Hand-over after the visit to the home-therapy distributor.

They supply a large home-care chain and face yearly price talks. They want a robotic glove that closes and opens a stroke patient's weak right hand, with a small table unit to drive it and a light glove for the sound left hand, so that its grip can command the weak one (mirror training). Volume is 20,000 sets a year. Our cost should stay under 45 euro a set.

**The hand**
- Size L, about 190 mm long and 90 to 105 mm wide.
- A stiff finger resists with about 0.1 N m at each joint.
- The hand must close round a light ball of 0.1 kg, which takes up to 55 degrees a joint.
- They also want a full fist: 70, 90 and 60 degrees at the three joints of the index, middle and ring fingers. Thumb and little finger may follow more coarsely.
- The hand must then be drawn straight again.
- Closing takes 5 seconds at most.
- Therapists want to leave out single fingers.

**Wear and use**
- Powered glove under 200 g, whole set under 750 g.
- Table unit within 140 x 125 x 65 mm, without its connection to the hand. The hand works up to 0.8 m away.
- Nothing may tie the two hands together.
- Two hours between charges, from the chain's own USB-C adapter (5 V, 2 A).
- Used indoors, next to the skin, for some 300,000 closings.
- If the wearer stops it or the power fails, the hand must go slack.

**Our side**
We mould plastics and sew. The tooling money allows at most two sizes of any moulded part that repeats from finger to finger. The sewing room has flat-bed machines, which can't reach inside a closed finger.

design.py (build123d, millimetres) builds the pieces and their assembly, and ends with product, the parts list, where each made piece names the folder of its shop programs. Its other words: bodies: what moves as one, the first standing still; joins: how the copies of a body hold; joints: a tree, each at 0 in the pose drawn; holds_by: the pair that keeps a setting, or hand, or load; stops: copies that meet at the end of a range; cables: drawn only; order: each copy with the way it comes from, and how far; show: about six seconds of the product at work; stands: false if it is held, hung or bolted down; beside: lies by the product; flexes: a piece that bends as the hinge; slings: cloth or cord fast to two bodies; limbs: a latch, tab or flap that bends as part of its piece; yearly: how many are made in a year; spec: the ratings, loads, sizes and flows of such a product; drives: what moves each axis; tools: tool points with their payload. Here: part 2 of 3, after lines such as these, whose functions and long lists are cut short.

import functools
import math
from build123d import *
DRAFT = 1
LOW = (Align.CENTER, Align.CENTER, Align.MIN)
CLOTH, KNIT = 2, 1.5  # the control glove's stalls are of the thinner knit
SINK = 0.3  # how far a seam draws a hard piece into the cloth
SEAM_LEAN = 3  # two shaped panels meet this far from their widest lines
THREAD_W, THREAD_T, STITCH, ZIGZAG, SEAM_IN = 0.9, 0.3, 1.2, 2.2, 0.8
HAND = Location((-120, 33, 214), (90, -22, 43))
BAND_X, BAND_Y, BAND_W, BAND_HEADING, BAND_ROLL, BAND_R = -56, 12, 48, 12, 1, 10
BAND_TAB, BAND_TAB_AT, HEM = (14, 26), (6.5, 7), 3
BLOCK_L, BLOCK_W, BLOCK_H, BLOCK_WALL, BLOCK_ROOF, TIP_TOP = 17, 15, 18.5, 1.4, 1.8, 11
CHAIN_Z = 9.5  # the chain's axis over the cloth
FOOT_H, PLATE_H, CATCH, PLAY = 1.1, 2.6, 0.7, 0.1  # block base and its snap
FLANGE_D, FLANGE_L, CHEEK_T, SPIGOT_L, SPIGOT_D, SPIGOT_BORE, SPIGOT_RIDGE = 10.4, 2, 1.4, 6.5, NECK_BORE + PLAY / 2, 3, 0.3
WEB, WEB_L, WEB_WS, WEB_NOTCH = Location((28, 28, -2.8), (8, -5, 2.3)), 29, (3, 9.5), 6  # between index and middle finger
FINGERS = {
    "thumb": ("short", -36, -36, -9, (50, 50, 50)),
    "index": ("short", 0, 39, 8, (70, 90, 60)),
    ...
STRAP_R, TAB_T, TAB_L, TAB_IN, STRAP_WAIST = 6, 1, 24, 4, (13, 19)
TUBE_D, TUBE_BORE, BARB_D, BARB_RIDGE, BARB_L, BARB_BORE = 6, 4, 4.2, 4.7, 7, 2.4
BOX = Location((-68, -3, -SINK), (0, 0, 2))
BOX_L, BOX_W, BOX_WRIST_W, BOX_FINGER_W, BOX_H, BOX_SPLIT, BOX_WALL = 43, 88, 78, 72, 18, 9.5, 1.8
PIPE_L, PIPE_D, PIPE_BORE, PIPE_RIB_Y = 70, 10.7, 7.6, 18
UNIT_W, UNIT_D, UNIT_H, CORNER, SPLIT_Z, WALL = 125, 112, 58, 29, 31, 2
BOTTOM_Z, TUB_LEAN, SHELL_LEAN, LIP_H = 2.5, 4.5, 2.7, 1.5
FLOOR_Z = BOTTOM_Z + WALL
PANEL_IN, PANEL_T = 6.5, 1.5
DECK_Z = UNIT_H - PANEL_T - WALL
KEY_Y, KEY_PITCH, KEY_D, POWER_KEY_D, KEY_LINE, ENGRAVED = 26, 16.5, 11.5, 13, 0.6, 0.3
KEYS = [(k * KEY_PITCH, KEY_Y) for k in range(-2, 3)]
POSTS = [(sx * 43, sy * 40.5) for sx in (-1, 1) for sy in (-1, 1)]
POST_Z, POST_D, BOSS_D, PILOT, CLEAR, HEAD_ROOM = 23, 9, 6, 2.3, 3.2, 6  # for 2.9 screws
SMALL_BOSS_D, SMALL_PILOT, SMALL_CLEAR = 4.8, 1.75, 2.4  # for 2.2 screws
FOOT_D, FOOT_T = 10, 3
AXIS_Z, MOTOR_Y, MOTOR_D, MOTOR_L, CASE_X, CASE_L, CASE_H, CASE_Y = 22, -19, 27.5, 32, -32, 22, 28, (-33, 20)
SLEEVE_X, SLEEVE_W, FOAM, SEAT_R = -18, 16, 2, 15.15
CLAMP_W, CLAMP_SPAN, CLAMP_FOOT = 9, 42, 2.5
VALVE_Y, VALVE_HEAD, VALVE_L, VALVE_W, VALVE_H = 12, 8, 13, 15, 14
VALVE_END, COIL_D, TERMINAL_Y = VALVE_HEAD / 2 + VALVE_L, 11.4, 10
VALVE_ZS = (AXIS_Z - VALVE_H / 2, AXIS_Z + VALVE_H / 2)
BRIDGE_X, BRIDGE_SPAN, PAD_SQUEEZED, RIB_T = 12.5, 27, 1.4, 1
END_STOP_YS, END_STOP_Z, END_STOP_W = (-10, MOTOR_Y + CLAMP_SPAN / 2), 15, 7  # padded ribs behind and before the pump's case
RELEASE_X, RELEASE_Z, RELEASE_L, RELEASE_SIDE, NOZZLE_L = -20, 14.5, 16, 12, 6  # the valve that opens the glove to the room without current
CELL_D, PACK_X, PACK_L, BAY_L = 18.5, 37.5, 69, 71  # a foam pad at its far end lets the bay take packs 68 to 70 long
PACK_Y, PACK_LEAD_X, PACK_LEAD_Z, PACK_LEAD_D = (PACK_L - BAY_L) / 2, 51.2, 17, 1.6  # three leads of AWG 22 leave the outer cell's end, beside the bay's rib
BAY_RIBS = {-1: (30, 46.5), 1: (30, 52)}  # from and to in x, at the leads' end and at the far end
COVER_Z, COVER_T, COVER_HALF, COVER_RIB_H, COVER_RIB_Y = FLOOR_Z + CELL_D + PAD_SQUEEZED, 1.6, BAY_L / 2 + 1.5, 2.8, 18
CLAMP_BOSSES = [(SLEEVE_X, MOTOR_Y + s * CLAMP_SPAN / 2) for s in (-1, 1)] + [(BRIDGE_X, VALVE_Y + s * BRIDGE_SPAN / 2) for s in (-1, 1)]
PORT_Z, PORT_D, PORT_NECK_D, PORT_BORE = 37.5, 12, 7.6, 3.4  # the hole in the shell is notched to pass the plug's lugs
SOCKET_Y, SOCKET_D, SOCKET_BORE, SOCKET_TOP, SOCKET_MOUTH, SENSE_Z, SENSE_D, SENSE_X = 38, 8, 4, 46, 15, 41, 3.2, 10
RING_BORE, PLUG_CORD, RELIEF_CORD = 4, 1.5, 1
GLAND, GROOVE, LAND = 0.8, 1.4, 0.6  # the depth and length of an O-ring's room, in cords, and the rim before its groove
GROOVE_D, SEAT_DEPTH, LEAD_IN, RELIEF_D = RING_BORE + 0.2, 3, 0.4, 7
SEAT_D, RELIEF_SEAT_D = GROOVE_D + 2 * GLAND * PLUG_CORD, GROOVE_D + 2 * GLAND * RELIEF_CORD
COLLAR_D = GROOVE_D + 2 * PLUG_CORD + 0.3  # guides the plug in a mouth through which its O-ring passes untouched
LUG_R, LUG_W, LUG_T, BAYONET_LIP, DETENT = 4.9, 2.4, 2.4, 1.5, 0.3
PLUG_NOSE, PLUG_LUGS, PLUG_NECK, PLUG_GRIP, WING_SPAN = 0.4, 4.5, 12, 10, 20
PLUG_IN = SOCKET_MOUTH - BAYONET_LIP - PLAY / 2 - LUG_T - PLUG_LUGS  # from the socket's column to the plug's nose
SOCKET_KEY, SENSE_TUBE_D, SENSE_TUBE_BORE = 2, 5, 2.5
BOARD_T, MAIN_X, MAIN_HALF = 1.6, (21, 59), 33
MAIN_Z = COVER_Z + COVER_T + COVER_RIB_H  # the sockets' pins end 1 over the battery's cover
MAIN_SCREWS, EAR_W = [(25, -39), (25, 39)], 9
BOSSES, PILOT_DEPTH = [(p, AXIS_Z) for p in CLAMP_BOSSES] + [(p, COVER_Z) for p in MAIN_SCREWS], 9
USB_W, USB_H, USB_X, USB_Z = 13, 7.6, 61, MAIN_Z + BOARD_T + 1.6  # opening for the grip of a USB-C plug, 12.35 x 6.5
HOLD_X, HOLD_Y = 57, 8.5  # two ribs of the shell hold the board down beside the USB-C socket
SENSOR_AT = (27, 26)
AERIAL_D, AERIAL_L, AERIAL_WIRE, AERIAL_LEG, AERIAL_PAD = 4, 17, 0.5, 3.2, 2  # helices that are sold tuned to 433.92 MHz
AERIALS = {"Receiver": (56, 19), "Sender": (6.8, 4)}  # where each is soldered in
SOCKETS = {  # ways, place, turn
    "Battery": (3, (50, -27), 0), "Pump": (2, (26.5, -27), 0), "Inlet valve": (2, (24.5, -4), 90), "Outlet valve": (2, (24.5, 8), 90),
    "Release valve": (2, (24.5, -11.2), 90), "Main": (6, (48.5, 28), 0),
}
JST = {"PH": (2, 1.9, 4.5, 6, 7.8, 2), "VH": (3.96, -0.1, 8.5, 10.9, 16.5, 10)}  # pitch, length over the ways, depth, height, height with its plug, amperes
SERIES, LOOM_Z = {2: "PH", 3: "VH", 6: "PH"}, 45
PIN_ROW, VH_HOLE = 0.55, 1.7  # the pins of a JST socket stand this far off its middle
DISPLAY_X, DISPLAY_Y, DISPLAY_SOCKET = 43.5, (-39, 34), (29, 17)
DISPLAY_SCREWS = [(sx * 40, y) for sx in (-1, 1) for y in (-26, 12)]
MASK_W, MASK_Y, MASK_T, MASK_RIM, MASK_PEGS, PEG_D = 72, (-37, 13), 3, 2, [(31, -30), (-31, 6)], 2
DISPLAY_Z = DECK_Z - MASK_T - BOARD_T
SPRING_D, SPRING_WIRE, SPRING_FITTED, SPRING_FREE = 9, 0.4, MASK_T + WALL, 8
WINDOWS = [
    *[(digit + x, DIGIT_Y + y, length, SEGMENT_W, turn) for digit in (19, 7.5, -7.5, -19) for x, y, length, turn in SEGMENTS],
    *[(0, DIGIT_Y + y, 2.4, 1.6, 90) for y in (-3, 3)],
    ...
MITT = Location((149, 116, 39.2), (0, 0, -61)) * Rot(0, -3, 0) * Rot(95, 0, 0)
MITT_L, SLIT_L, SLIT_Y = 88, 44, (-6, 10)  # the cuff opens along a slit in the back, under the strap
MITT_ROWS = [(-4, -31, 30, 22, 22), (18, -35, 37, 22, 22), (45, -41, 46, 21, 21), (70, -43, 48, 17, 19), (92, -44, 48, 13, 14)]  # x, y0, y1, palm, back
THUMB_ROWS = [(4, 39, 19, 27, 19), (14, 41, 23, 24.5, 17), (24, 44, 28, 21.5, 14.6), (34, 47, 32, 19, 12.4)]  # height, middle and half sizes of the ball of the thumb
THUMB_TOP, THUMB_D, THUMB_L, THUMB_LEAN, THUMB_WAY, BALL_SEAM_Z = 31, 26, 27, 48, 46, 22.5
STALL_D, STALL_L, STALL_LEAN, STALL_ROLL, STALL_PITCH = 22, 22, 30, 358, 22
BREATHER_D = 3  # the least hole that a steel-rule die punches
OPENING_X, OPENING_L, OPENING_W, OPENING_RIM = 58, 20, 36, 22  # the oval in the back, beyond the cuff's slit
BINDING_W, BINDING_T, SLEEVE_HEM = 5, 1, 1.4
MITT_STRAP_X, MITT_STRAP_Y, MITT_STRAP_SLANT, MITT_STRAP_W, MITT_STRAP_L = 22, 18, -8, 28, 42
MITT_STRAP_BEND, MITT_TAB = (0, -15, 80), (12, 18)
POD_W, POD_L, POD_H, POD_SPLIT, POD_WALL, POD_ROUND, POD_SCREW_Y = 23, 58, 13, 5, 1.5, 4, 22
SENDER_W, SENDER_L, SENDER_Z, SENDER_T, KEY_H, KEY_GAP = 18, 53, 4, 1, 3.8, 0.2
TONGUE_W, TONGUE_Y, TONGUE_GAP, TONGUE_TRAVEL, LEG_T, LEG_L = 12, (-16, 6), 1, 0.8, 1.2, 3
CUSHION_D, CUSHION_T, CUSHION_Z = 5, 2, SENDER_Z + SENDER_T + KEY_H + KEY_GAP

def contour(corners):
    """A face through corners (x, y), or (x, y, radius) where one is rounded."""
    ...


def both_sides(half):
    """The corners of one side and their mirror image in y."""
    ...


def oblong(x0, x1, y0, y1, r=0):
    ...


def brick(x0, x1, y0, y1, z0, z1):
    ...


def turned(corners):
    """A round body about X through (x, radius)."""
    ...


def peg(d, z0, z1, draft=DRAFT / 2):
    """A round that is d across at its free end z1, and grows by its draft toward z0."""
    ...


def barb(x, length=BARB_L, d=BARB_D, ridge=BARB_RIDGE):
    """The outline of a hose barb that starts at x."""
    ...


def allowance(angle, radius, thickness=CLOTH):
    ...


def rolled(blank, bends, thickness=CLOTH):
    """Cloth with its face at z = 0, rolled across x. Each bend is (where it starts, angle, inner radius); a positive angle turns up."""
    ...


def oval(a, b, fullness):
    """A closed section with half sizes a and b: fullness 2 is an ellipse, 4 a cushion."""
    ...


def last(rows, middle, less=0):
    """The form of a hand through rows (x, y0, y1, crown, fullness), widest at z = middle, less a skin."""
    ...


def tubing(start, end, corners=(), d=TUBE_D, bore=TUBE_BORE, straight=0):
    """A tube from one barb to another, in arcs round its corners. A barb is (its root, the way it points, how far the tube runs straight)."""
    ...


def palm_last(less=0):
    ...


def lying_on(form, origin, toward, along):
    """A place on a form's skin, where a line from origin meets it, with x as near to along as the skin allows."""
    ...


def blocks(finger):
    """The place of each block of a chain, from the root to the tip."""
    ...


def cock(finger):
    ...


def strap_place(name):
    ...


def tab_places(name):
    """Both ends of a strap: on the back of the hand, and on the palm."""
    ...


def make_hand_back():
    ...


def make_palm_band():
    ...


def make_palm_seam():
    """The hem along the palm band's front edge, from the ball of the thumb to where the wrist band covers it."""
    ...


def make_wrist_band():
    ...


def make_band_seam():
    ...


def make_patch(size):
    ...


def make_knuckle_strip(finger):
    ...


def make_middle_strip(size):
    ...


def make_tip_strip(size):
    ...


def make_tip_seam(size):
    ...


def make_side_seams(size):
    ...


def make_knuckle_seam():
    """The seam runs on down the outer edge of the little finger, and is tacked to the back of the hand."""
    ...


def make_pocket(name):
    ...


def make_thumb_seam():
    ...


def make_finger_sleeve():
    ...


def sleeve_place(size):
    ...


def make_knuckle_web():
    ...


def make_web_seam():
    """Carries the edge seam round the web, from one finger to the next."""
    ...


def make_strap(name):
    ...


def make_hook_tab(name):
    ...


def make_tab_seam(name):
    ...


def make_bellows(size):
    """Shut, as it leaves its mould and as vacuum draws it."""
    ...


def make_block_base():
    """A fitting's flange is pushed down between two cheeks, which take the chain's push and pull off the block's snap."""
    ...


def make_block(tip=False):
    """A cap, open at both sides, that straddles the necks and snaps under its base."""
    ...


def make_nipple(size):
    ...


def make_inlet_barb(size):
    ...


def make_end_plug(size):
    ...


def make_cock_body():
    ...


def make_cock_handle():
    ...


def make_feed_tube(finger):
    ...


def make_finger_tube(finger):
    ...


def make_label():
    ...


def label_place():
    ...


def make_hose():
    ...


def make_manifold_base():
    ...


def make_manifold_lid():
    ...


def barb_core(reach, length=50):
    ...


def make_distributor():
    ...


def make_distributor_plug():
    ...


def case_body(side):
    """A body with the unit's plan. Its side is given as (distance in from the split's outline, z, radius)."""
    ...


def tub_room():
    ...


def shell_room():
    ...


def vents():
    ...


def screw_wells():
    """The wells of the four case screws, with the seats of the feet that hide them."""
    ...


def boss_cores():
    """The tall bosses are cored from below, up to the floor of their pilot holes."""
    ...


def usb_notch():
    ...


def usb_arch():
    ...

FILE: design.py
def rib(x0, x1, y0, y1, top, foot=FLOOR_Z - 0.5):
    """A drafted rib, given at its free edge."""
    grow = abs(top - foot) * math.tan(math.radians(DRAFT * 0.6))
    return Solid.make_loft([Pos(0, 0, z) * contour(oblong(x0 - g, x1 + g, y0 - g, y1 + g)).outer_wire() for z, g in ((foot, grow), (top, 0))], ruled=True)


def rib_along(x0, x1, y, *heights):
    return rib(x0, x1, y - RIB_T / 2, y + RIB_T / 2, *heights)


def rib_across(x, y, width, top):
    return rib(x - RIB_T / 2, x + RIB_T / 2, y - width / 2, y + width / 2, top)


def mid_wall():
    """The case up to the middle of its wall, where the ribs that lean on it end."""
    return case_body([(TUB_LEAN + WALL / 2, BOTTOM_Z + 1), (1 + WALL / 2, 18), (WALL / 2, SPLIT_Z), (SHELL_LEAN + WALL / 2, DECK_Z + 1)])


def pump_stops():
    (behind, before), top = END_STOP_YS, END_STOP_Z + END_STOP_W - 1
    return [
        *[rib_along(-UNIT_W / 2, CASE_X - CASE_L - PAD_SQUEEZED, behind + s * (END_STOP_W - RIB_T) / 2, top) & mid_wall() for s in (-1, 1)],
        rib_across(CASE_X + PAD_SQUEEZED + RIB_T / 2, before, END_STOP_W, top), rib_along(CASE_X + PAD_SQUEEZED + RIB_T / 2, SLEEVE_X - PILOT, before, top - 1),
    ]


def valve_cradles():
    """The two solenoid valves lie on ribs between end stops, and the release valve in a pocket."""
    front, side = -VALVE_HEAD / 2 - 0.35, RELEASE_SIDE / 2 + 0.2 + RIB_T / 2
    return [
        *[rib_across(x, VALVE_Y, VALVE_W, AXIS_Z - VALVE_H) for x in (VALVE_HEAD / 2 + RIB_T, VALVE_END - 2.5)],
        rib_across(VALVE_END + 0.2 + RIB_T / 2, VALVE_Y, VALVE_W - 4, AXIS_Z - VALVE_H / 2),
        rib_along(front - 8, front, VALVE_Y - TUBE_D / 2 - 1, AXIS_Z + VALVE_H / 2),
        *[rib_along(RELEASE_X - RELEASE_L + 2, RELEASE_X - 2, SOCKET_Y + s * side, RELEASE_Z - 2) for s in (-1, 1)],
        *[rib_across(RELEASE_X - RELEASE_L / 2 + s * (RELEASE_L / 2 + 0.2 + RIB_T / 2), SOCKET_Y, RELEASE_SIDE - 4, RELEASE_Z - 3.5) for s in (-1, 1)],
    ]


def battery_bay():
    """The pack lies between ribs. The one at its leads' end stops short of them."""
    return [
        *[rib_across(PACK_X - CELL_D - 1, y, 10, 16) for y in (-25, 27)],
        *[rib_along(PACK_X + CELL_D + 0.5, UNIT_W / 2, s * COVER_RIB_Y, 16) & mid_wall() for s in (-1, 1)],
        *[rib_along(*span, side * (BAY_L / 2 + 0.75), COVER_Z) for side, span in BAY_RIBS.items()],
    ]


def make_tub():
    with BuildPart() as fittings:
        add([Pos(p) * peg(POST_D, FLOOR_Z - 0.5, POST_Z) for p in POSTS])
        add([rib_across(x, MOTOR_Y, 26, AXIS_Z - 6) for x in (SLEEVE_X - 5, SLEEVE_X + 5)])
        add(Pos(SLEEVE_X, MOTOR_Y, AXIS_Z) * turned(oblong(-SLEEVE_W, SLEEVE_W, 0, SEAT_R)), mode=Mode.SUBTRACT)
        add([Pos(p) * peg(BOSS_D - 0.2, FLOOR_Z - 0.5, top) for p, top in BOSSES])
        add(pump_stops() + valve_cradles())
        add([Pos(p) * peg(PILOT - 0.1, top + 0.5, top - PILOT_DEPTH) for p, top in BOSSES], mode=Mode.SUBTRACT)
        add(battery_bay())
        add(Pos(0, SOCKET_Y) * peg(SOCKET_D + 3.2, FLOOR_Z - 0.5, FLOOR_Z + 6))
        add(Pos(0, SOCKET_Y) * peg(SOCKET_D + PLAY, FLOOR_Z + 7, FLOOR_Z), mode=Mode.SUBTRACT)
        add(brick(-1.1, 1.1, SOCKET_Y, SOCKET_Y + SOCKET_D, FLOOR_Z, FLOOR_Z + 7), mode=Mode.SUBTRACT)
    with BuildPart() as tub:
        add(case_body([(TUB_LEAN, BOTTOM_Z, 2.5), (1, 18, 150), (0, SPLIT_Z), (1.1, SPLIT_Z), (1.15, SPLIT_Z + LIP_H)]))
        add(tub_room(), mode=Mode.SUBTRACT)
        add(fittings.part)
        add([*screw_wells(), *boss_cores(), *vents(), usb_notch()], mode=Mode.SUBTRACT)
    return tub.part


def deck_openings():
    """What the deck under the panel is opened for: the display, the keys' springs, and the cored posts."""
    window = Solid.extrude(Pos(0, 0, DECK_Z) * contour(oblong(-MASK_W / 2 + MASK_RIM, MASK_W / 2 - MASK_RIM, MASK_Y[0] + MASK_RIM, MASK_Y[1] - MASK_RIM, 2)), (0, 0, 5))
    return [window, *[Pos(p) * peg(SPRING_D + 1.5, DECK_Z, UNIT_H, 0) for p in KEYS], *[Pos(p) * peg(3.6, UNIT_H, POST_Z + 14) for p in POSTS]]


def key_way(y0, y1, gap):
    """The way in for the plug's collar and its two lugs, widening toward y1."""
    with BuildPart() as opening:
        with BuildSketch(Plane.XZ.offset(-y0)):
            with Locations((0, PORT_Z)):
                Circle(COLLAR_D / 2 + gap)
                Rectangle(LUG_W + 2 * gap, 2 * (LUG_R + gap))
        extrude(amount=y0 - y1, taper=-DRAFT)
    return opening.part


def port_hole():
    return key_way(UNIT_D / 2 - 4, UNIT_D / 2 + 30, 0.4)


def panel_plan(gap=0):
    x, y = UNIT_W / 2 - PANEL_IN + gap, UNIT_D / 2 - PANEL_IN + gap
    return oblong(-x, x, -y, y, CORNER - PANEL_IN + gap)


def make_top_shell():
    with BuildPart() as shell:
        add(case_body([(0, SPLIT_Z), (0.7, 44, 150), (SHELL_LEAN, UNIT_H, 2.2)]))
        add(shell_room(), mode=Mode.SUBTRACT)
        extrude(Pos(0, 0, UNIT_H) * contour(panel_plan(0.2)), -PANEL_T, mode=Mode.SUBTRACT)
        add([Pos(p) * peg(BOSS_D, DECK_Z + 0.5, POST_Z) for p in POSTS])
        add([Pos(p) * peg(PILOT - 0.1, POST_Z - 1, POST_Z + 12) for p in POSTS], mode=Mode.SUBTRACT)
        add([Pos(p) * peg(SMALL_BOSS_D, DECK_Z + 0.5, DECK_Z - MASK_T) for p in DISPLAY_SCREWS])
        add([Pos(p) * peg(SMALL_PILOT, DISPLAY_Z, UNIT_H, 0) for p in DISPLAY_SCREWS], mode=Mode.SUBTRACT)
        lip = brick(UNIT_W / 2 - WALL - 0.3, UNIT_W, -UNIT_D, UNIT_D, 0, SPLIT_Z + LIP_H + 0.2)
        add([(rib_along(HOLD_X, UNIT_W / 2, s * HOLD_Y, MAIN_Z + BOARD_T, DECK_Z + 0.5) & mid_wall()) - lip for s in (-1, 1)])
        add(Pos(0, SOCKET_Y) * (peg(RELIEF_D + 2.8, DECK_Z + 0.5, DECK_Z - 2.5) - peg(RELIEF_D + 0.3, DECK_Z - 3, DECK_Z + 1)))
        add([*deck_openings(), port_hole(), usb_arch()], mode=Mode.SUBTRACT)
    return shell.part


def key_rings():
    return [(x, y, KEY_D if x else POWER_KEY_D) for x, y in KEYS]


def make_panel():
    """Smoked sheet. An engraved ring guides the finger to each touch key."""
    with BuildPart() as panel:
        extrude(contour(panel_plan()), PANEL_T)
        with BuildSketch(Plane.XY.offset(PANEL_T)):
            for x, y, d in key_rings():
                with Locations((x, y)):
                    Circle(d / 2)
                    Circle(d / 2 - KEY_LINE, mode=Mode.SUBTRACT)
        extrude(amount=-ENGRAVED, mode=Mode.SUBTRACT)
    return panel.part


def make_light_mask():
    with BuildPart() as mask:
        with BuildSketch():
            add(contour(oblong(-MASK_W / 2, MASK_W / 2, *MASK_Y, 2)))
            for x, y, length, width, turn in WINDOWS:
                with Locations((x, y)):
                    RectangleRounded(length, width, 0.4, rotation=turn, mode=Mode.SUBTRACT)
        extrude(amount=MASK_T)
        add([Pos(p) * peg(PEG_D - 0.1, 0.5, -BOARD_T) for p in MASK_PEGS])
    return mask.part


def make_key_spring():
    with BuildPart() as spring:
        with BuildSketch():
            Circle(SPRING_D / 2)
            Circle(SPRING_D / 2 - SPRING_WIRE, mode=Mode.SUBTRACT)
        extrude(amount=SPRING_FITTED)
    return spring.part


# Pump unit: boards


def ear(half):
    """The corners of the ear that a screw holds, on the main board and on the battery's cover."""
    x, end = MAIN_X[0], MAIN_SCREWS[1][1] + 4
    return [(x, end, 2), (x + EAR_W, end, 2), (x + EAR_W, half, 1)]


def main_board_cut():
    """The outline, with a tongue for the USB-C socket, and the holes."""
    x, tongue = MAIN_X[1], USB_W / 2 - 1
    return both_sides([*ear(MAIN_HALF), (x, MAIN_HALF, 6), (x, tongue, 0.9), (USB_X, tongue, 0.9)]), [(p, CLEAR) for p in MAIN_SCREWS]


def display_board_cut():
    (y0, y1), x = DISPLAY_Y, DISPLAY_X
    outline = [(-x + 5, y0, 1), (x - 5, y0, 1), (x - 5, y0 + 7, 1), (x, y0 + 7, 1), (x, y1 - 4, 1), (x - 5, y1, 1), (-x + 5, y1, 1), (-x, y1 - 4, 1), (-x, y0 + 7, 1), (-x + 5, y0 + 7, 1)]
    return outline, [(p, SMALL_CLEAR) for p in DISPLAY_SCREWS] + [(p, PEG_D + 0.1) for p in MASK_PEGS]


def sender_board_cut():
    return oblong(-SENDER_W / 2, SENDER_W / 2, -SENDER_L / 2, SENDER_L / 2, 4), [((0, s * POD_SCREW_Y), SMALL_CLEAR) for s in (-1, 1)]


def make_board(outline, holes, thickness=BOARD_T):
    with BuildPart() as board:
        with BuildSketch():
            add(contour(outline))
            for place, d in holes:
                with Locations(place):
                    Circle(d / 2, mode=Mode.SUBTRACT)
        extrude(amount=thickness)
    return board.part


def make_main_board():
    outline, holes = main_board_cut()
    ways, (x, y), _ = SOCKETS["Battery"]
    return make_board(outline, holes + [((x + JST["VH"][0] * (pin - (ways - 1) / 2), y + PIN_ROW), VH_HOLE) for pin in range(ways)])


def make_socket(ways):
    """JST PH or VH, upright."""
    pitch, over, deep, high, *_ = JST[SERIES[ways]]
    with BuildPart() as socket:
        Box(pitch * ways + over, deep, high, align=LOW)
        with Locations((0, 0, 1.5)):
            Box(pitch * ways + over - 1.2, deep - 1.2, high, align=LOW, mode=Mode.SUBTRACT)
            with Locations((0, deep / 2)):
                Box(pitch * ways - 2, 2, high, align=LOW, mode=Mode.SUBTRACT)
    return socket.part


def make_lead_plug(ways):
    pitch, over, deep, high, top, _ = JST[SERIES[ways]]
    with BuildPart() as plug:
        with Locations((0, 0, 1.5)):
            Box(pitch * ways + over - 1.2, deep - 1.16, high - 1, align=LOW)
            with Locations((0, deep / 2 - 0.65)):
                Box(pitch * ways - 2.2, 1.2, high - 1, align=LOW)
        with Locations((0, 0, high)):
            Box(pitch * ways + over - 0.1, deep - 0.1, top - high, align=LOW)
    return plug.part


def socket_place(name):
    if name == "Display":
        return Location((*DISPLAY_SOCKET, DISPLAY_Z), (180, 0, 0))
    return Location((*SOCKETS[name][1], MAIN_Z + BOARD_T), (0, 0, SOCKETS[name][2]))


def make_aerial(lying=False):
    """The sender's lies along its board."""
    r = (AERIAL_D - AERIAL_WIRE) / 2
    start = Plane((0, -AERIAL_WIRE, AERIAL_LEG), z_dir=(0, 1, 0)) if lying else Plane((0, -r, AERIAL_LEG))
    with BuildPart() as aerial:
        with BuildSketch(start):
            Circle(AERIAL_D / 2)
            Circle(AERIAL_D / 2 - AERIAL_WIRE, mode=Mode.SUBTRACT)
        extrude(amount=AERIAL_L)
        Cylinder(0.45 * AERIAL_WIRE, AERIAL_LEG - r if lying else AERIAL_LEG + AERIAL_WIRE, align=LOW)
        Cone(AERIAL_PAD / 2, AERIAL_WIRE / 2, AERIAL_WIRE, align=LOW)
    return aerial.part


def make_sensor():
    with BuildPart() as sensor:
        Box(7, 7, 3.5, align=LOW)
        Cylinder(SENSE_D / 2, 9.5, align=LOW)
        with Locations((0, 0, 3.5)):
            Cylinder(0.6, 7, align=LOW, mode=Mode.SUBTRACT)
    return sensor.part


# Pump unit: pump, valves and battery


def hose_tail(place, length=BARB_L - 1):
    return place * turned([(-1, BARB_BORE / 2), (-1, BARB_D / 2), *barb(0, length)[1:], (length, BARB_BORE / 2)])


def make_pump():
    """Block-type diaphragm pump: motor, crank case, valve head with the inlet below the outlet, and cover."""
    x0, z0, z1 = CASE_X - CASE_L, AXIS_Z - CASE_H / 2, AXIS_Z + CASE_H / 2
    with BuildPart() as pump:
        for y0, y1, step in ((CASE_Y[0], VALVE_Y - 5, 0), (VALVE_Y - 5, VALVE_Y + 4, 0.4), (VALVE_Y + 4, CASE_Y[1], 0)):
            extrude(Plane.XZ.offset(-y1) * contour(oblong(x0 + step, CASE_X - step, z0 + step, z1 - step, 2)), y1 - y0)
        add(Pos(CASE_X, MOTOR_Y, AXIS_Z) * turned([(0, 0), (0, MOTOR_D / 2), (MOTOR_L, MOTOR_D / 2, 1), (MOTOR_L, 5), (MOTOR_L + 2.5, 5, 0.5), (MOTOR_L + 2.5, 0)]))
        with Locations(*[(CASE_X + MOTOR_L + 2, MOTOR_Y + s * TERMINAL_Y, AXIS_Z) for s in (-1, 1)]):
            Box(5, 0.5, 2.8)
        with Locations(*[Location((CASE_X - CASE_L / 2 + sx * 8, CASE_Y[1], AXIS_Z + sz * 11), (-90, 0, 0)) for sx in (-1, 1) for sz in (-1, 1)]):
            Cylinder(2.2, 1.4, align=LOW)
        add([hose_tail(Pos(CASE_X, VALVE_Y, z)) for z in VALVE_ZS])
    return pump.part


def make_solenoid_valve():
    """The common port points to -x, the port that is open at rest to -y, the one that is shut at rest to +y."""
    head = VALVE_HEAD / 2
    with BuildPart() as valve:
        Box(VALVE_HEAD, VALVE_HEAD + 2, VALVE_H - 2)
        add(brick(head, head + VALVE_L, -VALVE_W / 2, VALVE_W / 2, -VALVE_H / 2, VALVE_H / 2))
        add(brick(head + 1.2, head + VALVE_L - 1.2, -VALVE_W, VALVE_W, -VALVE_H / 2 + 1, VALVE_H / 2 - 1), mode=Mode.SUBTRACT)
        add(turned(oblong(head, head + VALVE_L, 0, COIL_D / 2)))
        add([hose_tail(Rot(0, 0, turn) * Pos(out, 0)) for turn, out in ((180, head), (90, head + 1), (-90, head + 1))])
    return valve.part


def make_release_valve():
    """Its nozzle points to +x, and is open to the room through the coil until current shuts it."""
    half = RELEASE_SIDE / 2
    with BuildPart() as valve:
        add(brick(-RELEASE_L, 0, -half, half, -half, half))
        add(brick(1.2 - RELEASE_L, -1.2, -RELEASE_SIDE, RELEASE_SIDE, 1 - half, half - 1), mode=Mode.SUBTRACT)
        add(turned(oblong(-RELEASE_L, 0, 0, half - 1.3)))
        add(turned(oblong(0, NOZZLE_L, 0.8, SENSE_D / 2)))
    return valve.part


def make_silencer():
    with BuildPart() as cap:
        revolve(contour([(0, BARB_D / 2), (0, 3.5), (10, 3.5, 1.5), (10, 0), (7, 0), (7, BARB_D / 2)]), Axis.X)
    return cap.part


def seal_groove(start, cord):
    """The groove of an O-ring, as (along the axis, radius)."""
    return oblong(start + LAND, start + LAND + GROOVE * cord, GROOVE_D / 2, SEAT_D)


def make_relief_valve():
    """The deck over it keeps it in its seat, and with it the air socket in the tub."""
    stem, top = RELIEF_SEAT_D / 2 - PLAY / 2, DECK_Z - SOCKET_TOP + SEAT_DEPTH - 0.2
    with BuildPart() as valve:
        revolve(Plane.ZX * contour([(0, 1), (0, stem), (SEAT_DEPTH + 0.2, stem), (SEAT_DEPTH + 0.2, RELIEF_D / 2), (top, RELIEF_D / 2, 0.8), (top, 0), (SEAT_DEPTH, 0), (SEAT_DEPTH, 1)]), Axis.Z)
        revolve(Plane.ZX * contour(seal_groove(0, RELIEF_CORD)), Axis.Z, mode=Mode.SUBTRACT)
    return valve.part


def make_battery():
    """Two 18650 cells side by side in a sleeve, with their protection board."""
    with BuildPart() as pack:
        with BuildSketch(Plane.XZ):
            SlotOverall(2 * CELL_D, CELL_D)
        extrude(amount=PACK_L / 2, both=True)
        fillet(pack.edges().filter_by(Plane.XZ), 1)
    return pack.part


def make_battery_cover():
    """Holds the pack down through its pad, keeps the sockets' pins off the cells, and carries the main board on its ribs."""
    (x0, x1), top = MAIN_X, COVER_T + COVER_RIB_H
    rim = 1.2 * RIB_T
    with BuildPart() as cover:
        extrude(contour(both_sides([*ear(COVER_HALF), (x1, COVER_HALF, 5)])), COVER_T)
        with BuildSketch(Plane.XY.offset(COVER_T)):
            add(contour(oblong(x0 + 0.2, x1 - 0.2, 0.2 - COVER_HALF, COVER_HALF - 0.2, 4.8)))
            add(contour(oblong(x0 + 0.2 + rim, x1 - 0.2 - rim, 0.2 + rim - COVER_HALF, COVER_HALF - 0.2 - rim, 4.8 - rim)), mode=Mode.SUBTRACT)
            with Locations(*[((x0 + x1) / 2, s * COVER_RIB_Y) for s in (-1, 1)]):
                Rectangle(x1 - x0 - rim, rim)
            with Locations((x1, 0)):
                Rectangle(4 * rim, USB_W - 1, mode=Mode.SUBTRACT)
        extrude(amount=COVER_RIB_H)
        add([Pos(p) * peg(BOSS_D - 0.2, COVER_T, top) for p in MAIN_SCREWS])
        add([Pos(p) * peg(CLEAR, top + 1, -1) for p in MAIN_SCREWS], mode=Mode.SUBTRACT)
    return cover.part


def motor_sleeve_cut():
    return oblong(-0.5, allowance(350, MOTOR_D / 2, FOAM) + 0.5, -SLEEVE_W / 2, SLEEVE_W / 2), [(0, 350, MOTOR_D / 2)]


def make_motor_sleeve():
    return rolled(*motor_sleeve_cut(), FOAM)


PADS = {  # soft foam, squeezed by 30% where it holds: length, width, thickness
    "pump": (CASE_L - 2, 44, 5), "end": (12, END_STOP_W + 3, 2), "valve": (CLAMP_W, VALVE_W - 2, 2), "battery": (26, 62, 2), "bay": (14, 20, 3),
    "release": (RELEASE_L - 1, RELEASE_SIDE - 1, RELEASE_Z - RELEASE_SIDE / 2 - FLOOR_Z),
}


def pad_cut(name):
    length, width, _ = PADS[name]
    return oblong(-length / 2, length / 2, -width / 2, width / 2, 1.5), []


def make_pad(name):
    return rolled(*pad_cut(name), PADS[name][2])


def clamp_room(half, high, radius):
    return contour([(-half - 0.4, -1), (half + 0.4, -1), (half, high, radius), (-half, high, radius)])


CLAMPS = {"motor": (CLAMP_SPAN, SEAT_R, SEAT_R, SEAT_R - 0.5), "valve": (BRIDGE_SPAN, VALVE_W / 2 + 0.15, VALVE_H + PAD_SQUEEZED, 0.6)}  # between the screws; half width, height and corner of the room inside


def make_clamp(name):
    """The valves' clamp is closed behind them by an end wall."""
    span, half, high, radius = CLAMPS[name]
    open_end, room_end = -CLAMP_W / 2, VALVE_END + 0.2 - BRIDGE_X if name == "valve" else CLAMP_W
    far_end = room_end + WALL if name == "valve" else CLAMP_W / 2
    with BuildPart() as clamp:
        with BuildSketch():
            SlotOverall(span + CLAMP_W - 2, CLAMP_W - 2, rotation=90)
            with GridLocations(0, span, 1, 2):
                Circle(CLEAR / 2, mode=Mode.SUBTRACT)
        extrude(amount=CLAMP_FOOT)
        with BuildPart(mode=Mode.PRIVATE) as arch:
            extrude(Plane.YZ * clamp_room(half + WALL, high + WALL, radius + WALL), CLAMP_W, both=True)
            extrude(contour(oblong(open_end, far_end, -span, span)), high + 2 * WALL, taper=DRAFT, mode=Mode.INTERSECT)
        add(arch.part)
        with BuildPart(mode=Mode.PRIVATE) as room:
            extrude(Plane.YZ * clamp_room(half, high, radius), CLAMP_W, both=True)
            add(rib(-2 * CLAMP_W, room_end, -span, span, high + 1, -1), mode=Mode.INTERSECT)
        add(room.part, mode=Mode.SUBTRACT)
    return clamp.part


# Pump unit: air socket and hose plug


def seal_seat(floor, mouth, d, mouth_d):
    """A bore for an O-ring, with its lead-in, from its floor out through the mould."""
    return [(floor, d / 2), (mouth - mouth_d + d, d / 2), (mouth, mouth_d / 2), (80, mouth_d / 2), (80, 0)]


def socket_cores():
    """The socket's passages, by the way that their core pins draw."""
    reach, port, race = SOCKET_D / 2 + BARB_L, Pos(0, 0, PORT_Z) * Rot(0, 0, 90), PLUG_IN + PLUG_LUGS - PLAY / 2
    branch = turned([(0, 0), (0, 0.7), (40, 1.1), (40, 0)])
    return {
        "+Z": [Rot(0, -90, 0) * turned([(VALVE_ZS[0] - 2, 0), (VALVE_ZS[0] - 2, SOCKET_BORE / 2 - 0.3), (SOCKET_TOP - SEAT_DEPTH, SOCKET_BORE / 2), *seal_seat(SOCKET_TOP - SEAT_DEPTH, SOCKET_TOP, RELIEF_SEAT_D, RELIEF_SEAT_D + LEAD_IN)])],
        "-Z": [peg(SOCKET_BORE, -30, VALVE_ZS[0] - 4)],
        "-Y": [Pos(0, 0, z) * Rot(0, 0, -90) * barb_core(reach) for z in VALVE_ZS],
        "+Y": [port * turned([(0, 0), (0, PORT_BORE / 2 - 0.1), (PLUG_IN - 0.2, PORT_BORE / 2), *seal_seat(PLUG_IN - 0.2, race - 0.2, SEAT_D, COLLAR_D)]), key_way(race, 80, 1.5 * PLAY)],
        "+X": [Pos(0, 0, SENSE_Z) * branch],
        "-X": [Pos(0, 0, RELEASE_Z) * Rot(0, 0, 180) * branch],
    }


def lug_races():
    """A window for each lug's quarter turn. Its end is the stop, and the lug clicks past a ridge on the lip just before it."""
    inner, outer, half = PLUG_IN + PLUG_LUGS - PLAY / 2, SOCKET_MOUTH - BAYONET_LIP, LUG_W / 2 + PLAY / 2
    section = contour([(inner, -half), (outer, -half), (outer, half), (outer - DETENT, half + 2 * DETENT), (outer, half + 5 * DETENT), (outer, PORT_D), (inner, PORT_D)])
    with BuildPart() as race:
        extrude(Plane.YZ * section, PORT_D, dir=(-1, 0, 0), taper=-DRAFT / 2)
    return [Location((0, 0, PORT_Z), (0, turn, 0)) * race.part for turn in (0, 180)]

def make_air_socket():
    """Joins both solenoid valves, the sensor, the release valve and the relief valve to the hose plug."""
    branch = turned([(0, 0), (0, SENSE_D / 2 + 0.1), (SENSE_X, SENSE_D / 2 - 0.1), (SENSE_X, 0)])
    barrel = turned([(0, 0), (0, PORT_NECK_D / 2), (PLUG_IN - 2, PORT_NECK_D / 2), (PLUG_IN + PLUG_LUGS - 1, PORT_D / 2), (SOCKET_MOUTH, PORT_D / 2), (SOCKET_MOUTH, 0)])
    with BuildPart() as socket:
        add(peg(SOCKET_D, FLOOR_Z, SOCKET_TOP, 0))
        add([hose_tail(Pos(0, -SOCKET_D / 2, z) * Rot(0, 0, -90), BARB_L) for z in VALVE_ZS])
        add(Pos(0, 0, PORT_Z) * Rot(0, 0, 90) * barrel)
        add([Pos(0, 0, SENSE_Z) * branch, Pos(0, 0, RELEASE_Z) * Rot(0, 0, 180) * branch])
        add(brick(-1, 1, 0, SOCKET_D / 2 + SOCKET_KEY, FLOOR_Z, PORT_Z))
        add(sum(socket_cores().values(), []), mode=Mode.SUBTRACT)
        add(lug_races(), mode=Mode.SUBTRACT)
    return socket.part


def make_hose_plug():
    """Pushed in with its wings upright, and turned a quarter to the right."""
    stem, end = SEAT_D / 2 - PLAY / 2, PLUG_NECK + PLUG_GRIP
    tail = barb(end)
    with BuildPart() as plug:
        revolve(Plane.ZX * contour([(0, 0), (0, stem - PLUG_NOSE), (PLUG_NOSE, stem), (PLUG_LUGS, stem), (PLUG_LUGS, COLLAR_D / 2), (end, COLLAR_D / 2), *tail, (tail[-1][0], 0)]), Axis.Z)
        revolve(Plane.ZX * contour(seal_groove(PLUG_NOSE, PLUG_CORD)), Axis.Z, mode=Mode.SUBTRACT)
        with BuildSketch(Plane.XY.offset(PLUG_LUGS)):
            Circle(LUG_R)
            Rectangle(2 * LUG_R, LUG_W, mode=Mode.INTERSECT)
        extrude(amount=LUG_T)
        extrude(Plane.XZ * contour(oblong(-WING_SPAN / 2, WING_SPAN / 2, PLUG_NECK, end - 0.5, 4)), LUG_W / 2, both=True, taper=2 * DRAFT)
        add(plug_cores(), mode=Mode.SUBTRACT)
    return plug.part


def plug_cores():
    """Two core pins meet in the middle of the plug's air way."""
    half = (PLUG_NECK + PLUG_GRIP + BARB_L) / 2
    return [Location((0, 0, half), (0, turn, 0)) * barb_core(half) for turn in (-90, 90)]


def make_link_tube(length, d=TUBE_D, bore=TUBE_BORE):
    with BuildPart() as tube:
        revolve(contour(oblong(0, length, bore / 2, d / 2)), Axis.X)
    return tube.part


def make_sensor_tube():
    top = MAIN_Z + BOARD_T + 4.5
    return tubing(((SOCKET_D / 2 + 1, SOCKET_Y, SENSE_Z), (1, 0, 0), 5), ((*SENSOR_AT, top), (0, 0, 1), 5), [(22, 35, 47)], SENSE_TUBE_D, SENSE_TUBE_BORE)


# Control glove


def thumb_last(less=0):
    with BuildPart() as thumb:
        for z, x, y, a, b in THUMB_ROWS:
            with BuildSketch(Plane.XY.offset(z)):
                with Locations((x, y)):
                    Ellipse(a - less * 1.15, b - less * 1.05, rotation=THUMB_WAY)
        loft()
    return thumb.part


def mitt_last(side, less=0):
    """The form of the palm (side 1) or of the back (side -1)."""
    with BuildPart() as form:
        add(last([(x, y0, y1, palm if side > 0 else -back, 2.6) for x, y0, y1, palm, back in MITT_ROWS], -side * SEAM_LEAN, less))
        if side > 0:
            add(thumb_last(less))
    return form.part


def make_ball_seam():
    """Runs round the ball of the thumb, and up it to the stall."""
    _, x, y, *_ = THUMB_ROWS[-2]
    with BuildPart() as seam:
        add(brick(0, x + 8, -100, 100, BALL_SEAM_Z, BALL_SEAM_Z + THREAD_W))
        add(brick(0, x, y, y + THREAD_W, BALL_SEAM_Z, THUMB_TOP))
        add(thumb_last(-THREAD_T), mode=Mode.INTERSECT)
        add(thumb_last(), mode=Mode.SUBTRACT)
    return seam.part


def make_mitt_panel(side, x=(0, MITT_L), y=(-100, 100)):
    with BuildPart() as panel:
        add(mitt_last(side))
        add(mitt_last(side, CLOTH), mode=Mode.SUBTRACT)
        add(brick(*x, *y, *((0, THUMB_TOP) if side > 0 else (-50, 0))), mode=Mode.INTERSECT)
    return panel.part


def mitt_opening(more=0, depth=OPENING_RIM + 2 * CLOTH):
    return Solid.extrude(Pos(OPENING_X, sum(SLIT_Y) / 2) * Face(Wire.make_ellipse(OPENING_L / 2 + more, OPENING_W / 2 + more)), (0, 0, -depth))


def make_mitt_back():
    """The oval's edge is turned out as a hem, and trimmed level."""
    with BuildPart() as back:
        add(make_mitt_panel(-1, (SLIT_L, MITT_L)))
        add(mitt_opening(CLOTH, OPENING_RIM) - mitt_last(-1, CLOTH / 2))
        add(mitt_opening(), mode=Mode.SUBTRACT)
    return back.part


def make_opening_seam():
    with BuildPart() as seam:
        add(mitt_opening(HEM + THREAD_W / 2))
        add(mitt_opening(HEM), mode=Mode.SUBTRACT)
        add(mitt_last(-1, -THREAD_T), mode=Mode.INTERSECT)
        add(mitt_last(-1), mode=Mode.SUBTRACT)
    return seam.part


def finger_web_cut():
    """Closes the control glove between the fingers."""
    _, y0, y1, palm, back = MITT_ROWS[-1]
    return oblong(-palm - 0.5, back + 0.5, y0 + 0.5, y1 - 0.5, 13), [((0.5, (y0 + y1) / 2 + (k - 1.5) * STALL_PITCH), STALL_D - 2 * KNIT) for k in range(4)]


def make_finger_web():
    return make_board(*finger_web_cut(), CLOTH)


def make_stall(d, length, lean, breathers=()):
    """A tube with a mitred root, so that it leans. Its air holes lie opposite its seam."""
    sleeve = Face.revolve(Edge.make_line((d / 2 - KNIT, 0, -d), (d / 2 - KNIT, 0, length)), STALL_ROLL, Axis.Z)
    inside = sleeve & Rot(0, lean, 0) * brick(-50, 50, -50, 50, 0, 50)
    with BuildPart() as stall:
        thicken(inside.face(), KNIT, normal_override=(-1, 0, 0))
        for z in breathers:
            with Locations(Location((0, 0, z), (0, 0, STALL_ROLL / 2))):
                Cylinder(BREATHER_D / 2, d, rotation=(0, 90, 0), align=LOW, mode=Mode.SUBTRACT)
    return stall.part


def make_cuff_binding():
    _, y0, y1, palm, _ = MITT_ROWS[0]
    with BuildPart() as binding:
        for more, mode in ((BINDING_T, Mode.ADD), (-CLOTH - BINDING_T, Mode.SUBTRACT)):
            extrude(Plane.YZ * (Pos((y0 + y1) / 2, 0) * oval((y1 - y0) / 2 + 1 + more, palm + more, 2.3)), -BINDING_W, mode=mode)
        add(brick(-2 * BINDING_W, SLIT_L, *SLIT_Y, -50, 0), mode=Mode.SUBTRACT)
    return binding.part


def mitt_strap_cut(inset=0):
    half = MITT_STRAP_W / 2 - inset
    return both_sides([(inset - 6, half, 2), (MITT_STRAP_L - inset, half, half - 4)]), [MITT_STRAP_BEND]


def make_strap_seam():
    start, angle, radius = MITT_STRAP_BEND
    with BuildPart() as seam:
        with BuildSketch():
            add(contour(mitt_strap_cut(HEM)[0]))
            add(contour(mitt_strap_cut(HEM + THREAD_W / 2)[0]), mode=Mode.SUBTRACT)
        extrude(amount=20, both=True)
        add(Pos(0, 0, THREAD_T) * rolled(mitt_strap_cut()[0], [(start, angle, radius + CLOTH)], THREAD_T), mode=Mode.INTERSECT)
    return seam.part


def make_mitt_strap():
    return rolled(*mitt_strap_cut())


def pod_sleeve_cut():
    top = POD_W / 2 - POD_ROUND - SINK
    rise = POD_H - POD_ROUND + SLEEVE_HEM - SINK
    second = rise + allowance(90, POD_ROUND) + 2 * top
    return oblong(0, second + allowance(90, POD_ROUND) + rise, -POD_L / 2 - 2, POD_L / 2 + 2), [(rise, -90, POD_ROUND), (second, -90, POD_ROUND)]


def make_pod_sleeve():
    return rolled(*pod_sleeve_cut())


def make_sleeve_seam():
    """A row of stitches along the top of the pod's sleeve, on the fingers' side."""
    x = POD_W / 2 - POD_ROUND - SINK
    with BuildPart() as seam:
        extrude(contour(oblong(x - THREAD_W, x - THREAD_W / 2, -POD_L / 2, POD_L / 2)), THREAD_T)
    return seam.part


def pod_half(z, inset=0, edge=0):
    """The body that runs from the grip pod's split to the height z."""
    with BuildPart() as half:
        with BuildSketch(Plane.XY.offset(POD_SPLIT)):
            RectangleRounded(POD_W - 2 * inset, POD_L - 2 * inset, 7 - inset)
        extrude(amount=z - POD_SPLIT, taper=DRAFT)
        if edge:
            fillet(half.edges().group_by(Axis.Z)[-1 if z > POD_SPLIT else 0], edge)
    return half.part


def pod_wells():
    return [Pos(0, s * POD_SCREW_Y) * shape for s in (-1, 1) for shape in (peg(4.6, -1, SENDER_Z - POD_WALL), peg(SMALL_CLEAR, 0, SENDER_Z + 1, 0))]


def make_pod_tray():
    with BuildPart() as tray:
        add(pod_half(0, edge=1.5))
        add(pod_half(POD_WALL, POD_WALL), mode=Mode.SUBTRACT)
        add([Pos(0, s * POD_SCREW_Y) * peg(6.8, 1, SENDER_Z) for s in (-1, 1)])
        add(rib_along(1 - SENDER_W / 2, SENDER_W / 2 - 1, 0, SENDER_Z, 1))
        add(pod_wells(), mode=Mode.SUBTRACT)
    return tray.part


def tongue_slot():
    (y0, y1), half = TONGUE_Y, TONGUE_W / 2
    out = half + TONGUE_GAP
    return Solid.extrude(Pos(0, 0, POD_H - POD_WALL) * contour([(-out, y0), (-half, y0), (-half, y1, 0.5), (half, y1, 0.5), (half, y0), (out, y0), (out, y1 + TONGUE_GAP, 1), (-out, y1 + TONGUE_GAP, 1)]), (0, 0, 5))


def make_pod_lid():
    """The closing fingers bend its tongue, whose cushion presses the switch. Then two legs land on the board, over the tray's rib."""
    ceiling = POD_H - POD_WALL
    with BuildPart() as lid:
        add(pod_half(POD_H, edge=POD_ROUND))
        add(pod_half(ceiling, POD_WALL, POD_ROUND - POD_WALL), mode=Mode.SUBTRACT)
        add(tongue_slot(), mode=Mode.SUBTRACT)
        add(peg(CUSHION_D + 0.4, ceiling + 0.5, CUSHION_Z + CUSHION_T))
        leg = rib(-LEG_T / 2, LEG_T / 2, -LEG_L / 2, LEG_L / 2, SENDER_Z + SENDER_T + TONGUE_TRAVEL, ceiling + 0.5)
        add([Pos(s * (TONGUE_W / 2 - LEG_T / 2 - 0.1), 0) * leg for s in (-1, 1)])
        add([Pos(0, s * POD_SCREW_Y) * peg(SMALL_BOSS_D - 0.4, ceiling + 0.5, SENDER_Z + SENDER_T) for s in (-1, 1)])
        add([Pos(0, s * POD_SCREW_Y) * peg(SMALL_PILOT - 0.05, SENDER_Z, ceiling - 0.3) for s in (-1, 1)], mode=Mode.SUBTRACT)
    return lid.part


# Standard parts


def make_screw(d, length):
    """Thread-forming pan-head screw with a cross recess."""
    head, high = 1.9 * d, 0.83 * d
    with BuildPart() as screw:
        revolve(Plane.XZ * contour([(0, -length), (0.1 * d, -length), (d / 2, 0.8 * d - length), (d / 2, 0), (head / 2, 0), (head / 2, high, 0.4 * d), (0, high)]), Axis.Z)
        with Locations((0, 0, high)):
            for turn in (0, 90):
                Box(d, 0.22 * d, d, rotation=(0, 0, turn), mode=Mode.SUBTRACT)
    return screw.part


def make_foot():
    with BuildPart() as foot:
        Cone(FOOT_D / 2 - 0.8, FOOT_D / 2, FOOT_T, align=(Align.CENTER, Align.CENTER, Align.MAX))
    return foot.part


def make_cushion():
    with BuildPart() as cushion:
        Cylinder(CUSHION_D / 2, CUSHION_T, align=LOW)
    return cushion.part


def make_o_ring(cord):
    with BuildPart() as ring:
        Torus((RING_BORE + cord) / 2, cord / 2)
    return ring.part


# Places in the product

STATIONS = [(finger, k) for finger, (*_, joints) in FINGERS.items() for k in range(len(joints) + 1)]
ROOTS = [(finger, 0) for finger in FINGERS]
TIPS = [(finger, len(joints)) for finger, (*_, joints) in FINGERS.items()]
SPANS = [station for station in STATIONS if station not in TIPS]  # a bellows starts at each of these blocks
MIDDLES = [(finger, k) for finger, k in SPANS if k]
TIP_SPANS = [(finger, k - 1) for finger, k in TIPS]
SLEEVED = TIP_SPANS[1:]
MIDDLE_SPANS = [station for station in MIDDLES if station not in TIP_SPANS]
LINKS = {"Pump tube": [(CASE_X + 0.5, VALVE_Y, z) for z in VALVE_ZS], "Valve tube": [(0, VALVE_Y + VALVE_HEAD / 2 + 1.5, z) for z in VALVE_ZS]}
LINK_LENGTHS = {"Pump tube": -CASE_X - VALVE_HEAD / 2 - 1, "Valve tube": SOCKET_Y - SOCKET_D / 2 - VALVE_Y - VALVE_HEAD / 2 - 2}
VALVE_TURNS = (180, 0)  # the inlet valve lies turned over: at rest the pump draws from the glove and blows into the room
LEADS = {**{name: ways for name, (ways, *_) in SOCKETS.items()}, "Display": SOCKETS["Main"][0]}
PLUG_PLACE = Location((0, SOCKET_Y + PLUG_IN, PORT_Z), (-90, 0, 0))
END_PAD_PLACES = [Location((x + side * PADS["end"][2], y, END_STOP_Z), (0, 90 * side, 0)) for x, y, side in zip((CASE_X - CASE_L, CASE_X), END_STOP_YS, (-1, 1))]
RELIEF_PLACE = Pos(0, SOCKET_Y, SOCKET_TOP - SEAT_DEPTH)
THUMB_PLACE = MITT * Pos(THUMB_ROWS[-1][1] - 1, THUMB_ROWS[-1][2] - 1, THUMB_TOP - SINK) * Rot(0, 0, THUMB_WAY + 180) * Rot(0, -THUMB_LEAN, 0)
WEB_PLACE = MITT * Plane((MITT_L, 0, 0), (0, 0, -1), (1, 0, 0)).location


def at(station, x=0, z=0):
    return HAND * blocks(station[0])[station[1]] * Pos(x, 0, z)


def sized(stations, size):
    return [station for station in stations if FINGERS[station[0]][0] == size]


def copies(shape, places):
    return [place * shape for place in places]


def leads_of(ways):
    return [name for name in LEADS if LEADS[name] == ways]


if __name__ == "__main__":
    band_place = lying_on(palm_last(), (BAND_X, BAND_Y, -100), (0, 0, 1), (0, -1, 0)) * Pos(0, 0, TAB_T + CLOTH) * Rot(0, 0, BAND_HEADING) * Rot(BAND_ROLL, 0, 0)
    mitt_strap_place = lying_on(mitt_last(-1), (MITT_STRAP_X, MITT_STRAP_Y, -100), (0, 0, 1), (0, -1, 0)) * Location((0, 0, CLOTH), (0, 0, MITT_STRAP_SLANT))
    assembly = Compound(children=[
        Location() * make_tub(),  # Tub-1
        Location() * make_top_shell(),  # Top shell-1
        Pos(0, 0, UNIT_H - PANEL_T) * make_panel(),  # Panel-1
        Pos(0, 0, DECK_Z - MASK_T) * make_light_mask(),  # Light mask-1
        Pos(0, 0, DISPLAY_Z) * make_board(*display_board_cut()),  # Display board-1
        *copies(make_key_spring(), [Pos(*p, DECK_Z - MASK_T) for p in KEYS]),  # Key spring
        Pos(0, 0, MAIN_Z) * make_main_board(),  # Main board-1
        Pos(*SENSOR_AT, MAIN_Z + BOARD_T) * make_sensor(),  # Pressure sensor-1
        *copies(make_socket(2), map(socket_place, leads_of(2))),  # Socket 2
        *copies(make_socket(3), map(socket_place, leads_of(3))),  # Socket 3
        *copies(make_socket(6), map(socket_place, leads_of(6))),  # Socket 6
        *copies(make_lead_plug(2), map(socket_place, leads_of(2))),  # Lead plug 2
        *copies(make_lead_plug(3), map(socket_place, leads_of(3))),  # Lead plug 3
        *copies(make_lead_plug(6), map(socket_place, leads_of(6))),  # Lead plug 6
        Pos(*AERIALS["Receiver"], MAIN_Z + BOARD_T) * make_aerial(),  # Receiver aerial-1
        Pos(PACK_X, PACK_Y, FLOOR_Z + CELL_D / 2) * make_battery(),  # Battery-1
        Location((sum(BAY_RIBS[1]) / 2, PACK_Y + PACK_L / 2, FLOOR_Z + CELL_D / 2), (90, 0, 90)) * make_pad("bay"),  # Bay pad-1
        Pos(PACK_X, 0, FLOOR_Z + CELL_D + PADS["battery"][2] - 0.3) * make_pad("battery"),  # Battery pad-1
        Pos(0, 0, COVER_Z) * make_battery_cover(),  # Battery cover-1
        Location() * make_pump(),  # Pump-1
        Pos(CASE_X - CASE_L / 2, sum(CASE_Y) / 2, FLOOR_Z + PADS["pump"][2]) * make_pad("pump"),  # Pump pad-1
        *copies(make_pad("end"), END_PAD_PLACES),  # End pad
        Location((SLEEVE_X, MOTOR_Y, AXIS_Z), (180, 0, 90)) * Pos(0, 0, -MOTOR_D / 2) * make_motor_sleeve(),  # Motor sleeve-1
        Pos(SLEEVE_X, MOTOR_Y, AXIS_Z) * make_clamp("motor"),  # Motor clamp-1
        *copies(make_solenoid_valve(), [Location((0, VALVE_Y, z), (turn, 0, 0)) for z, turn in zip(VALVE_ZS, VALVE_TURNS)]),  # Solenoid valve
        Pos(BRIDGE_X, VALVE_Y, AXIS_Z + VALVE_H + PADS["valve"][2] - 0.3) * make_pad("valve"),  # Valve pad-1
        Pos(BRIDGE_X, VALVE_Y, AXIS_Z) * make_clamp("valve"),  # Valve clamp-1
        Pos(RELEASE_X, SOCKET_Y, RELEASE_Z) * make_release_valve(),  # Release valve-1
        Pos(RELEASE_X - RELEASE_L / 2, SOCKET_Y, FLOOR_Z + PADS["release"][2]) * make_pad("release"),  # Release pad-1
        Pos(RELEASE_X + 0.5, SOCKET_Y, RELEASE_Z) * make_link_tube(-RELEASE_X - SOCKET_D / 2 - 1.5, SENSE_TUBE_D, SENSE_TUBE_BORE),  # Release tube-1
        *copies(make_silencer(), [Location((0, VALVE_Y - VALVE_HEAD / 2 - 1, z), (0, 0, -90)) for z in VALVE_ZS]),  # Silencer
        *copies(make_link_tube(LINK_LENGTHS["Pump tube"]), map(Pos, LINKS["Pump tube"])),  # Pump tube
        *copies(make_link_tube(LINK_LENGTHS["Valve tube"]), [Location(p, (0, 0, 90)) for p in LINKS["Valve tube"]]),  # Valve tube
        Location() * make_sensor_tube(),  # Sensor tube-1
        Pos(0, SOCKET_Y) * make_air_socket(),  # Air socket-1
        RELIEF_PLACE * make_relief_valve(),  # Relief valve-1
        RELIEF_PLACE * Pos(0, 0, LAND + GROOVE * RELIEF_CORD / 2) * make_o_ring(RELIEF_CORD),  # Relief seal-1
        *copies(make_screw(2.9, 13), [Location((*p, POST_Z - WALL), (180, 0, 0)) for p in POSTS]),  # Case screw
        *copies(make_screw(2.9, 9.5), [Pos(*p, AXIS_Z + CLAMP_FOOT) for p in CLAMP_BOSSES]),  # Clamp screw
        *copies(make_screw(2.9, 13), [Pos(*p, MAIN_Z + BOARD_T) for p in MAIN_SCREWS]),  # Board screw
        *copies(make_screw(2.2, 6), [Location((*p, DISPLAY_Z), (180, 0, 0)) for p in DISPLAY_SCREWS]),  # Display screw
        *copies(make_foot(), [Pos(*p, FOOT_T) for p in POSTS]),  # Foot
        PLUG_PLACE * make_hose_plug(),  # Hose plug-1
        PLUG_PLACE * Pos(0, 0, PLUG_NOSE + LAND + GROOVE * PLUG_CORD / 2) * make_o_ring(PLUG_CORD),  # Plug seal-1
        Location() * make_hose(),  # Hose-1
        HAND * make_hand_back(),  # Hand back-1
        HAND * make_palm_band(),  # Palm band-1
        HAND * make_palm_seam(),  # Palm seam-1
        HAND * band_place * make_wrist_band(),  # Wrist band-1
        HAND * band_place * Pos(*BAND_TAB_AT, -CLOTH) * make_patch(BAND_TAB),  # Band hook tab-1
        HAND * band_place * make_band_seam(),  # Band seam-1
        at(("thumb", 0)) * make_knuckle_strip("thumb"),  # Thumb knuckle strip-1
        at(("index", 0)) * make_knuckle_strip("index"),  # Index knuckle strip-1
        at(("middle", 0)) * make_knuckle_strip("middle"),  # Middle knuckle strip-1
        at(("ring", 0)) * make_knuckle_strip("ring"),  # Ring knuckle strip-1
        at(("little", 0)) * make_knuckle_strip("little"),  # Little knuckle strip-1
        *copies(make_middle_strip("short"), map(at, sized(MIDDLE_SPANS, "short"))),  # Short finger strip
        *copies(make_middle_strip("long"), map(at, sized(MIDDLE_SPANS, "long"))),  # Long finger strip
        *copies(make_tip_strip("short"), map(at, sized(TIP_SPANS, "short"))),  # Short tip strip
        *copies(make_tip_strip("long"), map(at, sized(TIP_SPANS, "long"))),  # Long tip strip
        *copies(make_side_seams("short"), map(at, sized(MIDDLE_SPANS, "short"))),  # Short edge seam
        *copies(make_side_seams("long"), map(at, sized(MIDDLE_SPANS, "long"))),  # Long edge seam
        *copies(make_tip_seam("short"), map(at, sized(TIP_SPANS, "short"))),  # Short tip seam
        *copies(make_tip_seam("long"), map(at, sized(TIP_SPANS, "long"))),  # Long tip seam
        at(("little", 0)) * make_knuckle_seam(),  # Knuckle seam-1
        at(TIPS[0]) * make_pocket("thumb"),  # Thumb pocket-1
        at(TIPS[0]) * make_thumb_seam(),  # Thumb seam-1
        *copies(make_pocket("finger"), map(at, TIPS[1:])),  # Finger pocket
        *copies(make_finger_sleeve(), [at(s) * sleeve_place(FINGERS[s[0]][0]) for s in SLEEVED]),  # Finger sleeve
        HAND * WEB * make_knuckle_web(),  # Knuckle web-1
        HAND * WEB * make_web_seam(),  # Web seam-1
        HAND * strap_place("wide") * make_strap("wide"),  # Wide strap-1
        HAND * strap_place("middle") * make_strap("middle"),  # Middle strap-1
        HAND * strap_place("little") * make_strap("little"),  # Little strap-1
        *copies(make_hook_tab("wide"), [HAND * p * Pos(0, 0, -CLOTH) for p in tab_places("wide")]),  # Wide hook tab
        *copies(make_hook_tab("middle"), [HAND * p * Pos(0, 0, -CLOTH) for p in tab_places("middle") + tab_places("little")]),  # Narrow hook tab
        *copies(make_tab_seam("wide"), [HAND * p for p in tab_places("wide")]),  # Wide tab seam
        *copies(make_tab_seam("middle"), [HAND * p for p in tab_places("middle") + tab_places("little")]),  # Narrow tab seam
        *copies(make_block_base(), map(at, STATIONS)),  # Block base
        *copies(make_block(), map(at, SPANS)),  # Block
        *copies(make_block(tip=True), map(at, TIPS)),  # Tip block
        *copies(make_bellows("short"), [at(s, BLOCK_L / 2, CHAIN_Z) for s in sized(SPANS, "short")]),  # Short bellows
        *copies(make_bellows("long"), [at(s, BLOCK_L / 2, CHAIN_Z) for s in sized(SPANS, "long")]),  # Long bellows
        *copies(make_inlet_barb("short"), [at(s, z=CHAIN_Z) for s in sized(ROOTS, "short")]),  # Short inlet barb
        *copies(make_inlet_barb("long"), [at(s, z=CHAIN_Z) for s in sized(ROOTS, "long")]),  # Long inlet barb
        *copies(make_nipple("short"), [at(s, z=CHAIN_Z) for s in sized(MIDDLES, "short")]),  # Short nipple
        *copies(make_nipple("long"), [at(s, z=CHAIN_Z) for s in sized(MIDDLES, "long")]),  # Long nipple
        *copies(make_end_plug("short"), [at(s, z=CHAIN_Z) for s in sized(TIPS, "short")]),  # Short end plug
        *copies(make_end_plug("long"), [at(s, z=CHAIN_Z) for s in sized(TIPS, "long")]),  # Long end plug
        *copies(make_cock_body(), [HAND * cock(finger) for finger in FINGERS]),  # Stopcock body
        *copies(make_cock_handle(), [HAND * cock(finger) for finger in FINGERS]),  # Stopcock handle
        HAND * make_feed_tube("thumb"),  # Thumb feed tube-1
        HAND * make_feed_tube("index"),  # Index feed tube-1
        HAND * make_feed_tube("middle"),  # Middle feed tube-1
        HAND * make_feed_tube("ring"),  # Ring feed tube-1
        HAND * make_feed_tube("little"),  # Little feed tube-1
        HAND * make_finger_tube("thumb"),  # Thumb tube-1
        HAND * make_finger_tube("index"),  # Index tube-1
        HAND * make_finger_tube("middle"),  # Middle tube-1
        HAND * make_finger_tube("ring"),  # Ring tube-1
        HAND * make_finger_tube("little"),  # Little tube-1
        HAND * label_place() * make_label(),  # Valve label-1
        HAND * BOX * make_manifold_base(),  # Manifold base-1
        HAND * BOX * make_manifold_lid(),  # Manifold lid-1
        HAND * BOX * Pos(0, 0, BOX_SPLIT) * make_distributor(),  # Distributor-1
        *copies(make_distributor_plug(), [HAND * BOX * Location((0, s * (PIPE_L + FLANGE_L) / 2, BOX_SPLIT), (0, 0, s * 90)) for s in (-1, 1)]),  # Distributor plug
        MITT * make_mitt_back(),  # Control glove back-1
        MITT * make_mitt_panel(-1, (0, SLIT_L), (SLIT_Y[1], 100)),  # Inner cuff-1
        MITT * make_mitt_panel(-1, (0, SLIT_L), (-100, SLIT_Y[0])),  # Outer cuff-1
        MITT * make_mitt_panel(1),  # Control glove palm-1
        MITT * make_ball_seam(),  # Ball seam-1
        WEB_PLACE * make_finger_web(),  # Finger web-1
